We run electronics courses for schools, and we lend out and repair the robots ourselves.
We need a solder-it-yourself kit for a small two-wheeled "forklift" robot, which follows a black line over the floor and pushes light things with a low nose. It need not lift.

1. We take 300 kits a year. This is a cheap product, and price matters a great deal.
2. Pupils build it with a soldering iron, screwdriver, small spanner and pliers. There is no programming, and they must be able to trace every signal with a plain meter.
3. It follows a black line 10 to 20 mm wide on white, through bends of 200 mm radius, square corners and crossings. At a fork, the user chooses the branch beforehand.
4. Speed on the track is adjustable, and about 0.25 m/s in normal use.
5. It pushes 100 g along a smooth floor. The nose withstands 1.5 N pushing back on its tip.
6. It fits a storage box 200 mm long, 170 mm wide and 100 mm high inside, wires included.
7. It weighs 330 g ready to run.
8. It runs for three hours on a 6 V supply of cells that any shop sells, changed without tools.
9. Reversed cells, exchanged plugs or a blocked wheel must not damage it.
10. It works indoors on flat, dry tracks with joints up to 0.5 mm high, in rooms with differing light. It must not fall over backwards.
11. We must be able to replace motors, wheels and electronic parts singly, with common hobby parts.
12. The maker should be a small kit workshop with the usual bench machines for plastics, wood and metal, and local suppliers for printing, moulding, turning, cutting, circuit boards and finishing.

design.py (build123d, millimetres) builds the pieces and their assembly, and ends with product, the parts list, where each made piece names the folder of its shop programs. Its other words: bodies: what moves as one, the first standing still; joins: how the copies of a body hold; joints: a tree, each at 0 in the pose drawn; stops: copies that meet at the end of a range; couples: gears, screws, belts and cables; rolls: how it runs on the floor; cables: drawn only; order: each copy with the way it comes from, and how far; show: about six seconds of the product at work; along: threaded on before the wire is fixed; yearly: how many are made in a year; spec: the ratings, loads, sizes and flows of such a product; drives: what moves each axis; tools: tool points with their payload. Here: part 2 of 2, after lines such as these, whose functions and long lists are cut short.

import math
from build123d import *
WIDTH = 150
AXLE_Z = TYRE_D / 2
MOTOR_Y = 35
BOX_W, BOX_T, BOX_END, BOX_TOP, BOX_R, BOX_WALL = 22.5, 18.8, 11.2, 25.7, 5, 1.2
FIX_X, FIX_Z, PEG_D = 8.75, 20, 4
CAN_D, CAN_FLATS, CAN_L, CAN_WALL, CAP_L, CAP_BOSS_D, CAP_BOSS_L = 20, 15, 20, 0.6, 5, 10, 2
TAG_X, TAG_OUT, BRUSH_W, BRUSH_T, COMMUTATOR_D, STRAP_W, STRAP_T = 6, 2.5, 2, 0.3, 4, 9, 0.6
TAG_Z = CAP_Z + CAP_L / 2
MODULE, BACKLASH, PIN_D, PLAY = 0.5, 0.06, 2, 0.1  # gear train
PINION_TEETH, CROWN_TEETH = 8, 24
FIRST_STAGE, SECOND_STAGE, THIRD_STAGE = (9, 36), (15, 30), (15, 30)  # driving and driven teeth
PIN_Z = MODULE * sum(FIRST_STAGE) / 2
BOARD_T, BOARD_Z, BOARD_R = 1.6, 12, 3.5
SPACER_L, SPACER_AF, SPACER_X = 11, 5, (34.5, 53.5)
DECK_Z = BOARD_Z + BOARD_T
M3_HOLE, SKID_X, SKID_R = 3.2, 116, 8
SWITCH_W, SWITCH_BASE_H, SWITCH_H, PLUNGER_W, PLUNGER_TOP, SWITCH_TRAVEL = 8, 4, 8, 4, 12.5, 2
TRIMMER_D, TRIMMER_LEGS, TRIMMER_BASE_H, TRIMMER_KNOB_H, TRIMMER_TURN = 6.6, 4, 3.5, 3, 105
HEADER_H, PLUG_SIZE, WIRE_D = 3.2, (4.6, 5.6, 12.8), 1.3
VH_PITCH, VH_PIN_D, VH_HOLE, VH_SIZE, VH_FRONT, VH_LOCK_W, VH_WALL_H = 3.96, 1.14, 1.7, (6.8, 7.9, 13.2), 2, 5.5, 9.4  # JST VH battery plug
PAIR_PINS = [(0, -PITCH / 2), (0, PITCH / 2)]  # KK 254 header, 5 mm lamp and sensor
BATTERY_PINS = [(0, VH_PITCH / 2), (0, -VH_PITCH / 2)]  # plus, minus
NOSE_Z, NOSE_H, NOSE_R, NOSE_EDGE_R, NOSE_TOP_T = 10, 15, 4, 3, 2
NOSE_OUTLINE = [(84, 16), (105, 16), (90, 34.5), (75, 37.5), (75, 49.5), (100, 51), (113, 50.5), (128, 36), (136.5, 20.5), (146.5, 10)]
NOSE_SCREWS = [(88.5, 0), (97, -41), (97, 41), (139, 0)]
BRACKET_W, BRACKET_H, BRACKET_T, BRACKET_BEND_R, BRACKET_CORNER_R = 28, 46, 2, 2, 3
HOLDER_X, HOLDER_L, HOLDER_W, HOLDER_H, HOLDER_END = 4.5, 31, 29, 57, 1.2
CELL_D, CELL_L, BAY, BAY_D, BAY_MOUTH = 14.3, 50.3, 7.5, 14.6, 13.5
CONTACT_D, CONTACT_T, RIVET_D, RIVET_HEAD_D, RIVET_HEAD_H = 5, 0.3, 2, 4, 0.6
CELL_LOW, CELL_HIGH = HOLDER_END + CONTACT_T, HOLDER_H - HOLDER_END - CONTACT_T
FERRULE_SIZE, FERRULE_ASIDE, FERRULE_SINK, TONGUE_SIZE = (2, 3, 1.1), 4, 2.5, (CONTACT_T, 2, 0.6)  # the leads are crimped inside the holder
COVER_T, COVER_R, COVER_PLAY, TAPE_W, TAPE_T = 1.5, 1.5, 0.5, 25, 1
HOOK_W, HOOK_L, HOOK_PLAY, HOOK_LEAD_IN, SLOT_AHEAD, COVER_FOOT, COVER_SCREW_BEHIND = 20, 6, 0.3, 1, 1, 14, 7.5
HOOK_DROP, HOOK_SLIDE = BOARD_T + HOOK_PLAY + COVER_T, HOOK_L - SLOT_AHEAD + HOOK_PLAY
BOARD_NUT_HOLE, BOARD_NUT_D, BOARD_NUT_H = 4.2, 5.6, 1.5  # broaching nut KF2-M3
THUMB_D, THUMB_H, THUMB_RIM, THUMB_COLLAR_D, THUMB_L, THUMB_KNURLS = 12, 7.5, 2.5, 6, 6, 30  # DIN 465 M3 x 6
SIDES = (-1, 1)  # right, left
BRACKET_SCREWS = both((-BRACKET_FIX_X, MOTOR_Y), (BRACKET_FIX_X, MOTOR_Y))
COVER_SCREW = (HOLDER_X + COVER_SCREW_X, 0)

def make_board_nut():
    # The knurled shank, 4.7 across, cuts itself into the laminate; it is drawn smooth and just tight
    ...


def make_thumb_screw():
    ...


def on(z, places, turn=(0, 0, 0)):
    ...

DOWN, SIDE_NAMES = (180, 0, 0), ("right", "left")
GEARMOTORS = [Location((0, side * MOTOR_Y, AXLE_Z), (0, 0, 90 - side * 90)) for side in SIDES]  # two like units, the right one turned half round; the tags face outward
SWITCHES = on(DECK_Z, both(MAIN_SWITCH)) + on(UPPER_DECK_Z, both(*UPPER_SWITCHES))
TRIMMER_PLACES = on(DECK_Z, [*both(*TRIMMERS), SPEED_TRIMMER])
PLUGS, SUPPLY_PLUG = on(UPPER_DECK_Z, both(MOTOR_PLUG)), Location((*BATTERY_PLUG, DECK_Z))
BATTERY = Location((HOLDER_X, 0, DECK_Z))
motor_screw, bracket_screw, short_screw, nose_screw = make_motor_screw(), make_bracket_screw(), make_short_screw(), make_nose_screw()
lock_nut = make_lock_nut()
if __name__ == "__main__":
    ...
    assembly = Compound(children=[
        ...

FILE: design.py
        *[place * Location((s * FIX_X, BOX_T / 2, FIX_Z), (-90, 0, 0)) * motor_screw for place in GEARMOTORS for s in SIDES],  # Motor screw
        *[place * bracket_screw for place in on(BOARD_Z, BRACKET_SCREWS, DOWN)],  # Bracket screw
        *[place * Location((s * FIX_X, -BOX_T / 2 - BRACKET_T, FIX_Z), (90, 0, 0)) * lock_nut for place in GEARMOTORS for s in SIDES],  # Lock nut
        *[place * lock_nut for place in on(DECK_Z + BRACKET_T, BRACKET_SCREWS)],  # Lock nut
        Location((*COVER_SCREW, BOARD_Z), DOWN) * make_board_nut(),  # Board nut-1
        Location((*COVER_SCREW, DECK_Z + COVER_T)) * make_thumb_screw(),  # Thumb screw-1
        *[place * nose_screw for place in on(BOARD_Z, NOSE_SCREWS, DOWN) + on(DECK_Z, [(SKID_X, 0)])],  # Nose screw
    ])


# ---------------------------------------------------------------- product

def copies(name, *numbers):
    return [f"{name}-{n}" for n in numbers]


def unit(name, finish, material, grams):
    return {"bought": name, "finish": finish, "material": material, "grams": grams}


GEARMOTOR = "TT gear motor, 130 motor with 48:1 gearbox, 3 to 6 V, 200 rpm, 1.2 A stalled"
WHEEL = "TT wheel 67 x 26, five spokes, with rubber tyre"
HOLDER = "battery holder 4 x AA, two by two, with coil spring contacts, ribs against reversed cells and leads in flat crimps"
SWITCH = "latching push switch 8 x 8, two poles, 0.1 A at 30 V"
TRIMMER = "trimmer potentiometer RM-065 10k 0.1 W"
YELLOW, WHITE, BLACK, BROWN, RED = "#f2cc0c plastic", "#f4f2ec plastic", "#1e1e20 plastic", "#a8531c plastic", "#9c241c plastic"
SWITCH_NAMES = ["run switch", "power switch", "right middle switch", "right outer switch", "left middle switch", "left outer switch"]
TRIMMER_NAMES = [f"{side} {channel} trimmer" for side in SIDE_NAMES for channel in ("inner", "middle", "outer")] + ["speed trimmer"]

bodies, joints, couples, drives, stops = {"chassis": ["Main board-1"]}, [], [], [], []
for n, (side, name) in enumerate(zip(SIDES, SIDE_NAMES), 1):
    train = [("wheel", "Output shaft", 0), ("third gear", "Third gear", PIN_Z), ("second gear", "Second gear", 0), ("crown gear", "Crown gear", PIN_Z), ("rotor", "Motor pinion", BOX_TOP)]
    for part, piece, z in train:
        bodies[f"{name} {part}"] = [f"{piece}-{n}"]
        joints.append({"name": f"{name} {part}", "type": "hinge", "on": "chassis", "moves": f"{name} {part}", "at": [0, side * MOTOR_Y, AXLE_Z + z], "axis": [0, 0, 1] if part == "rotor" else [0, 1, 0]})
    bodies[f"{name} wheel"] += [f"Rim-{n}", f"Tyre-{n}"]
    bodies[f"{name} rotor"] += [f"Motor rotor-{n}"]
    ratios = [-driven / driving for driving, driven in (THIRD_STAGE, SECOND_STAGE, FIRST_STAGE)] + [side * CROWN_TEETH / PINION_TEETH]
    for (slow, slow_piece, _), (fast, fast_piece, _), ratio in zip(train, train[1:], ratios):
        couples.append({"follows": f"{name} {fast}", "drive": f"{name} {slow}", "ratio": ratio, "between": [f"{fast_piece}-{n}", f"{slow_piece}-{n}"]})
    drives.append({"joint": f"{name} wheel", "by": [f"Motor can-{n}", f"Motor rotor-{n}"], "rated": 0.03, "peak": 0.08, "speed": 1200, "brake": False})
for n, (name, place) in enumerate(zip(SWITCH_NAMES, SWITCHES), 1):
    bodies[name] = [f"Switch plunger-{n}"]
    joints.append({"name": name, "type": "slide", "on": "chassis", "moves": name, "at": place.position + (0, 0, SWITCH_H), "axis": [0, 0, -1], "range": [0, SWITCH_TRAVEL],
                   "holds_by": [f"Switch plunger-{n}", f"Switch cover-{n}"]})
    stops += [{"joint": name, "at": at, "between": [f"Switch plunger-{n}", f"{piece}-{n}"]} for at, piece in ((0, "Switch cover"), (SWITCH_TRAVEL, "Switch base"))]
for n, (name, place) in enumerate(zip(TRIMMER_NAMES, TRIMMER_PLACES), 1):
    bodies[name] = [f"Trimmer knob-{n}"]
    joints.append({"name": name, "type": "hinge", "on": "chassis", "moves": name, "at": place.position + (0, 0, TRIMMER_LEGS), "axis": [0, 0, 1], "range": [-TRIMMER_TURN, TRIMMER_TURN],
                   "holds_by": [f"Trimmer knob-{n}", f"Trimmer base-{n}"]})

SEVEN, SIX, TWO = range(1, 8), range(1, 7), (1, 2)
ON_MAIN = [*copies("Switch base", *TWO), *copies("Trimmer base", *SEVEN), *copies("Relay", *TWO), *copies("Film capacitor", *TWO), *copies("Chip socket", *TWO), *copies("Pin socket", *TWO), "Battery header-1"]
UNDER_MAIN = [*copies("Floor lamp", *SIX), *copies("Phototransistor", *SIX)]
ON_UPPER = [*copies("Switch base", 3, 4, 5, 6), *copies("Lead header", *TWO), *copies("Pin header", *TWO)]
UP, NOSE_TIP = [0, 0, 1], [NOSE_OUTLINE[-1][0], 0, NOSE_Z + NOSE_H / 2]
ABOVE, BELOW = {"from": UP}, {"from": [0, 0, -1]}


def switch(n):
    return [f"Switch {part}-{n}" for part in ("base", "cover", "plunger")]


def drive_steps(n, side):
    gearmotor = [f"{piece}-{n}" for piece in ("Gearbox inner", "Gearbox outer", "Gear pin", "Crown gear", "Second gear", "Third gear", "Output shaft", "Motor can", "Motor rotor", "Motor pinion", "Brush cap", "Motor strap")]
    pair, outside, inside = (2 * n - 1, 2 * n), {"from": [0, side, 0]}, {"from": [0, -side, 0]}
    return [{"put": [f"Motor bracket-{n}"], **ABOVE, "travel": 30},
            {"put": copies("Bracket screw", *pair), **BELOW, "travel": 15},
            {"put": copies("Lock nut", *[k + 4 for k in pair]), **ABOVE, "travel": 10},
            {"put": gearmotor + copies("Gearbox screw", *pair) + copies("Motor brush", *pair), **outside, "travel": 30},
            {"put": copies("Motor screw", *pair), **outside, "travel": 30},
            {"put": copies("Lock nut", *pair), **inside, "travel": 10}]


def wire(colour, start, way, *places):
    """A lead from a tag, through free air, down into a plug."""
    *through, end = places
    return {"d": WIRE_D, "finish": f"{colour} plastic", "through": [["chassis", start, way], *[["chassis", place] for place in through], ["chassis", end, [0, 0, -1]]]}


def motor_lead(colour, n, pin, *places):
    """Both motors are wired alike, pin 1 of the plug to the marked tag on the unit's +X; the upper board crosses the right pair, so that both wheels run ahead."""
    tag = GEARMOTORS[n] * Location(((TAG_X, -TAG_X)[pin - 1], CAN_FLATS / 2 + TAG_OUT - 1, TAG_Z + BRUSH_W / 2))
    return wire(colour, list(tag.position), UP, *places, list(PLUGS[n].position + (*PAIR_PINS[pin - 1], HEADER_H + PLUG_SIZE[2] - 1)))


def battery_lead(colour, pin, *places):
    crimp = BATTERY.position + ((BAY, -BAY)[pin - 1] - FERRULE_ASIDE, HOLDER_W / 2 - FERRULE_SINK, CELL_HIGH + CONTACT_T - WIRE_D / 2 - PLAY)
    return wire(colour, list(crimp), [0, 1, 0], *places, list(SUPPLY_PLUG.position + (*BATTERY_PINS[pin - 1], HEADER_H + VH_SIZE[2] - 1)))


product = {
    "name": "Two-wheel forklift robot kit, an analogue line follower with a pushing nose",
    "yearly": 300,
    "pieces": {
        "Main board": {"folder": "main_board", "material": "FR4", "finish": BROWN},
        "Upper board": {"folder": "upper_board", "material": "FR4", "finish": BROWN},
        "Nose": {"folder": "nose", "material": "ABS", "finish": "#33342f plastic"},
        "Motor bracket": {"folder": "motor_bracket", "material": "aluminium 5052-H32", "finish": "#6b2f1a paint"},
        "Battery cover": {"folder": "battery_cover", "material": "ABS", "finish": YELLOW},
        "Light shield": {"folder": "light_shield", "material": "silicone", "finish": "black rubber"},
        "Skid": {"folder": "skid", "material": "acetal (POM)", "finish": BLACK},
        "Rim": unit(WHEEL, YELLOW, "ABS", 11),
        "Tyre": unit(WHEEL, "black rubber", "rubber", 17),
        "Gearbox inner": unit(GEARMOTOR, YELLOW, "ABS", 3.6),
        "Gearbox outer": unit(GEARMOTOR, YELLOW, "ABS", 3.3),
        "Gearbox screw": unit(GEARMOTOR, "zinc steel", "cold-heading steel C10C", 0.4),
        "Gear pin": unit(GEARMOTOR, "steel", "hardened shaft steel", 0.4),
        "Crown gear": unit(GEARMOTOR, WHITE, "acetal (POM)", 0.4),
        "Second gear": unit(GEARMOTOR, WHITE, "acetal (POM)", 0.7),
        "Third gear": unit(GEARMOTOR, WHITE, "acetal (POM)", 0.6),
        "Output shaft": unit(GEARMOTOR, WHITE, "acetal (POM)", 1.6),
        "Motor can": unit(GEARMOTOR, "zinc steel", "steel DC01", 10),
        "Motor rotor": unit(GEARMOTOR, "copper", "steel DC01", 6),
        "Motor pinion": unit(GEARMOTOR, WHITE, "acetal (POM)", 0.1),
        "Brush cap": unit(GEARMOTOR, BLACK, "PA6", 1),
        "Motor brush": unit(GEARMOTOR, "brass", "phosphor bronze", 0.05),
        "Motor strap": unit(GEARMOTOR, "clear", "PP", 0.4),
        "Battery holder": unit(HOLDER, BLACK, "ABS", 9),
        "Cell link": unit(HOLDER, "nickel", "steel DC01", 0.2),
        "Cell terminal": unit(HOLDER, "nickel", "steel DC01", 0.1),
        "Cell spring": unit(HOLDER, "nickel", "spring steel", 0.2),
        "Foam tape": unit("double-sided foam tape pad 25 x 25 x 1", WHITE, "foam", 0.1),
        "Cell": {"bought": "CELL AA", "finish": "#26262c paint", "grams": 23},
        "Switch base": unit(SWITCH, BLACK, "PA6", 0.4),
        "Switch cover": unit(SWITCH, WHITE, "PA6", 0.15),
        "Switch plunger": unit(SWITCH, "#2a8cb4 plastic", "acetal (POM)", 0.15),
        "Trimmer base": unit(TRIMMER, "#5a78b4 plastic", "PA6", 0.25),
        "Trimmer knob": unit(TRIMMER, WHITE, "PA6", 0.15),
        "Relay": unit("signal relay G6S-2, two changeover contacts 2 A, coil 4.5 V 140 mW", "#f5ecd0 plastic", "PBT-GF30", 2),
        "Film capacitor": unit("film capacitor 100 nF 250 V, pitch 10", "#f5ecd0 plastic", "PBT-GF30", 0.7),
        "Chip socket": unit("DIP-14 socket", BLACK, "PBT-GF30", 0.8),
        "Comparator": unit("LM339N quad comparator, DIP-14, 2 to 36 V", "#303032 plastic", "bakelite", 1),
        "Pin socket": unit("pin socket 1 x 6, pitch 2.54, 3 A", BLACK, "PBT-GF30", 0.5),
        "Pin header": unit("pin header 1 x 6, pitch 2.54, 3 A", BLACK, "PBT-GF30", 0.3),
        "Lead header": unit("KK 254 header, 2 poles, 4 A", WHITE, "PA6", 0.25),
        "Lead plug": unit("KK 254 crimp plug, 2 poles, 4 A", WHITE, "PA6", 0.35),
        "Battery header": unit("JST VH header B2P-VH, 2 poles, pitch 3.96, red, 10 A", RED, "PA6", 0.6),
        "Battery plug": unit("JST VH crimp plug VHR-2N, 2 poles, pitch 3.96, red, 10 A", RED, "PA6", 0.8),
        "Floor lamp": unit("red LED 5 mm, water-clear, 2 V 20 mA", "clear", "acrylic", 0.3),
        "Phototransistor": unit("phototransistor TEPT5700 for visible light, 5 mm, flat top, 6 V 20 mA", "clear", "acrylic", 0.2),
        "Spacer": {**unit("hexagon spacer M3 x 11, tapped through", "brass", "brass C360", 1.4), "threads": [{"male": False, "d": 3, "pitch": 0.5, "from": [0, 0, 0], "to": [0, 0, SPACER_L]}]},
        "Short screw": {"bought": "ISO7045 M3x6"},
        "Bracket screw": {"bought": "ISO7045 M3x8"},
        "Motor screw": {"bought": "ISO7045 M3x25"},
        "Lock nut": {"bought": "ISO10511 M3"},
        "Board nut": {**unit("broaching nut KF2-M3 for circuit boards, knurled", "zinc steel", "free-cutting steel 11SMnPb30", 0.3),
                      "threads": [{"male": False, "d": 3, "pitch": 0.5, "from": [0, 0, -BOARD_NUT_H], "to": [0, 0, BOARD_NUT_H]}]},
        "Thumb screw": {**unit("knurled thumb screw with slot, DIN 465 M3 x 6", "zinc steel", "free-cutting steel 11SMnPb30", 3.4),
                        "threads": [{"male": True, "d": 3, "pitch": 0.5, "from": [0, 0, 0], "to": [0, 0, -THUMB_L]}]},
        "Nose screw": {"bought": "TAPPING 2.9x9.5"},
    },
    "bodies": bodies,
    "joins": [*[[copy, "Main board-1", "solder"] for copy in ON_MAIN + UNDER_MAIN],
              *[[copy, "Upper board-1", "solder"] for copy in ON_UPPER],
              *[[f"Light shield-{n}", f"Phototransistor-{n}", "press"] for n in SIX],
              *[[f"Lead plug-{n}", f"Lead header-{n}", "press"] for n in TWO],
              ["Battery plug-1", "Battery header-1", "press"],
              *[[f"Comparator-{n}", f"Chip socket-{n}", "press"] for n in TWO],
              *[[f"Rim-{n}", f"Output shaft-{n}", "press"] for n in TWO],
              *[[cell, "Battery holder-1", "snap"] for cell in copies("Cell", 1, 2, 3, 4)],
              *[[f"Pin header-{n}", f"Pin socket-{n}", "press"] for n in TWO],
              ["Board nut-1", "Main board-1", "press"],
              *[["Foam tape-1", copy, "glue"] for copy in ("Battery holder-1", "Battery cover-1")]],  # to change the cells, undo the thumb screw and draw this pack out to the rear, under the motor leads
    # The switches' springs and latches and the trimmers' wipers and end stops are inside them and not drawn
    "joints": joints,
    "stops": stops,
    "couples": couples,
    "drives": drives,
    "rolls": {"along": [1, 0, 0], "wheels": [["right wheel", "Tyre-1"], ["left wheel", "Tyre-2"]]},
    "tools": [{"on": "Nose-1", "at": NOSE_TIP, "payload_kg": 0.1}],  # the load is pushed along the floor, not carried
    # Supply: four AA cells, 6 V, 0.4 A on a track, 2 A with both motors stalled at full speed; red and black 0.35 mm2 leads to the VH plug J1, then the 2 A resettable fuse.
    # Two IRLZ34N back to back in the minus lead switch the supply and block a reversed pack; the power switch carries only their gate current, 0.1 mA.
    # Logic rail: 5.7 V behind a diode, 0.11 A, for two LM339, two CMOS chips, the indicators, one relay coil at a time and the regulator.
    # Sensor rail: 3.3 V from an LP2950, 0.06 A, steady while the cells give 4 V; for six lamps, all on the main board's copper.
    # Motor rail: 6 V. Each motor hangs on its own IRLZ34N, reversing relay (2 A) and resettable fuse, which holds 0.4 A and trips at 0.8 A, under the stall current.
    # It takes 0.25 A running; at full speed, with fuse and cells in the loop, 1 A stalled and 1.7 A for an instant when reversed. It is reached through a pin header,
    # the upper board, a KK plug and two 0.25 mm2 leads, hooked through its tags and soldered. There are no brakes, encoders or fans.
    # The speed trimmer sets the gates' pulses, at about 9 kHz, from 16 to 96 %; midway, as drawn, it gives 56 % and 0.28 m/s. They pass the run switch, 2 mA, which stops both drives.
    "cables": [
        motor_lead("white", 0, 1, [-6, -41, 87.5], [-4, -31, 88.5], [1, -22, 83], [9, -11, 80], [18, 3, 79.5], [29, 8, 69], [34, 4, 59], [31, -5, 53]),
        motor_lead("white", 0, 2, [4.5, -41, 88], [1, -32, 89.5], [3, -23, 84.5], [9, -9, 81.5], [17, 5, 81], [29, 10, 70], [35.5, 6, 59], [32.5, -2, 53]),
        motor_lead("white", 1, 1, [5, 41, 88], [3, 32, 89], [7, 23, 84], [16, 20, 75], [23, 16.5, 65], [27, 7, 55]),
        motor_lead("yellow", 1, 2, [-6, 41, 87.5], [-5.5, 31, 88], [-3, 22, 81], [6, 17.5, 75], [16, 17.5, 71], [24, 18, 61], [27.5, 11, 53]),
        battery_lead("red", 1, [9, 18, 68.5], [14.5, 27, 69], [21, 40, 64], [29, 44, 54], [27, 43.5, 44], [21, 41.5, 37]),
        battery_lead("black", 2, [-5.5, 18, 68], [2, 22, 66], [13, 22.5, 63], [21, 34, 54], [22, 37, 43]),
    ],
    "order": [
        {"put": ["Main board-1"]},
        {"put": ["Board nut-1"], **BELOW, "travel": 10},
        {"put": [*copies("Relay", *TWO), *copies("Film capacitor", *TWO), *copies("Chip socket", *TWO), *copies("Pin socket", *TWO), "Battery header-1"], **ABOVE, "travel": 20},
        *[{"put": [f"Trimmer base-{n}", f"Trimmer knob-{n}"], **ABOVE, "travel": 20} for n in SEVEN],
        *[{"put": switch(n), **ABOVE, "travel": 20} for n in TWO],
        {"put": copies("Comparator", *TWO), **ABOVE, "travel": 15},
        {"put": UNDER_MAIN, **BELOW, "travel": 15},
        {"put": copies("Light shield", *SIX), **BELOW, "travel": 15},
        {"put": ["Skid-1"], **BELOW, "travel": 15},
        {"put": ["Nose screw-5"], **ABOVE, "travel": 15},
        {"put": copies("Spacer", *TWO), **ABOVE, "travel": 20},
        {"put": copies("Short screw", *TWO), **BELOW, "travel": 15},  # the spacers' screws take a drop of thread lock
        *drive_steps(1, -1), *drive_steps(2, 1),
        {"group": "upper deck", "steps": [{"put": ["Upper board-1"]},
                                          {"put": copies("Lead header", *TWO), **ABOVE, "travel": 20},
                                          *[{"put": switch(n), **ABOVE, "travel": 20} for n in (3, 4, 5, 6)],
                                          {"put": copies("Pin header", *TWO), **BELOW, "travel": 15}]},
        {"put": ["@upper deck"], **ABOVE, "travel": 60},
        {"put": copies("Short screw", 3, 4), **ABOVE, "travel": 25},
        {"put": ["Nose-1"], **ABOVE, "travel": 25},
        {"put": copies("Nose screw", 1, 2, 3, 4), **BELOW, "travel": 20},
        *[{"put": [f"Rim-{n}", f"Tyre-{n}"], "from": [0, side, 0], "travel": 20} for n, side in zip(TWO, SIDES)],
        {"put": copies("Lead plug", *TWO), **ABOVE, "travel": 15},
        {"group": "battery", "steps": [{"put": ["Battery holder-1", *copies("Cell link", 1, 2, 3), *copies("Cell terminal", *TWO), *copies("Cell spring", 1, 2, 3, 4)]},
                                       {"put": ["Foam tape-1"], **ABOVE, "travel": 10},
                                       {"put": ["Battery cover-1"], **ABOVE, "travel": 70},
                                       {"put": copies("Cell", 1, 4), "from": [0, 1, 0], "travel": 20},
                                       {"put": copies("Cell", 2, 3), "from": [0, -1, 0], "travel": 20}]},
        {"put": ["@battery"], "path": [[-HOOK_SLIDE, 0, 0], [0, 0, HOOK_DROP + HOOK_PLAY], [-60, 0, 0]]},
        {"put": ["Thumb screw-1"], **ABOVE, "travel": 15},
        {"put": ["Battery plug-1"], **ABOVE, "travel": 15},
    ],
    "show": [{"move": {"power switch": SWITCH_TRAVEL}, "seconds": 0.4}, {"move": {"run switch": SWITCH_TRAVEL}, "seconds": 0.4},
             {"move": {"roll": 350}, "seconds": 2}, {"move": {"roll": 250}, "seconds": 1}, {"move": {"roll": 600}, "seconds": 2}],
    "spec": {"size": [180, WIDTH, None], "grams": 330, "volts": 6, "run_hours": 3,
             "loads": [{"on": "Nose-1", "newtons": 1.5, "way": [-1, 0, 0], "at": NOSE_TIP}]},
}
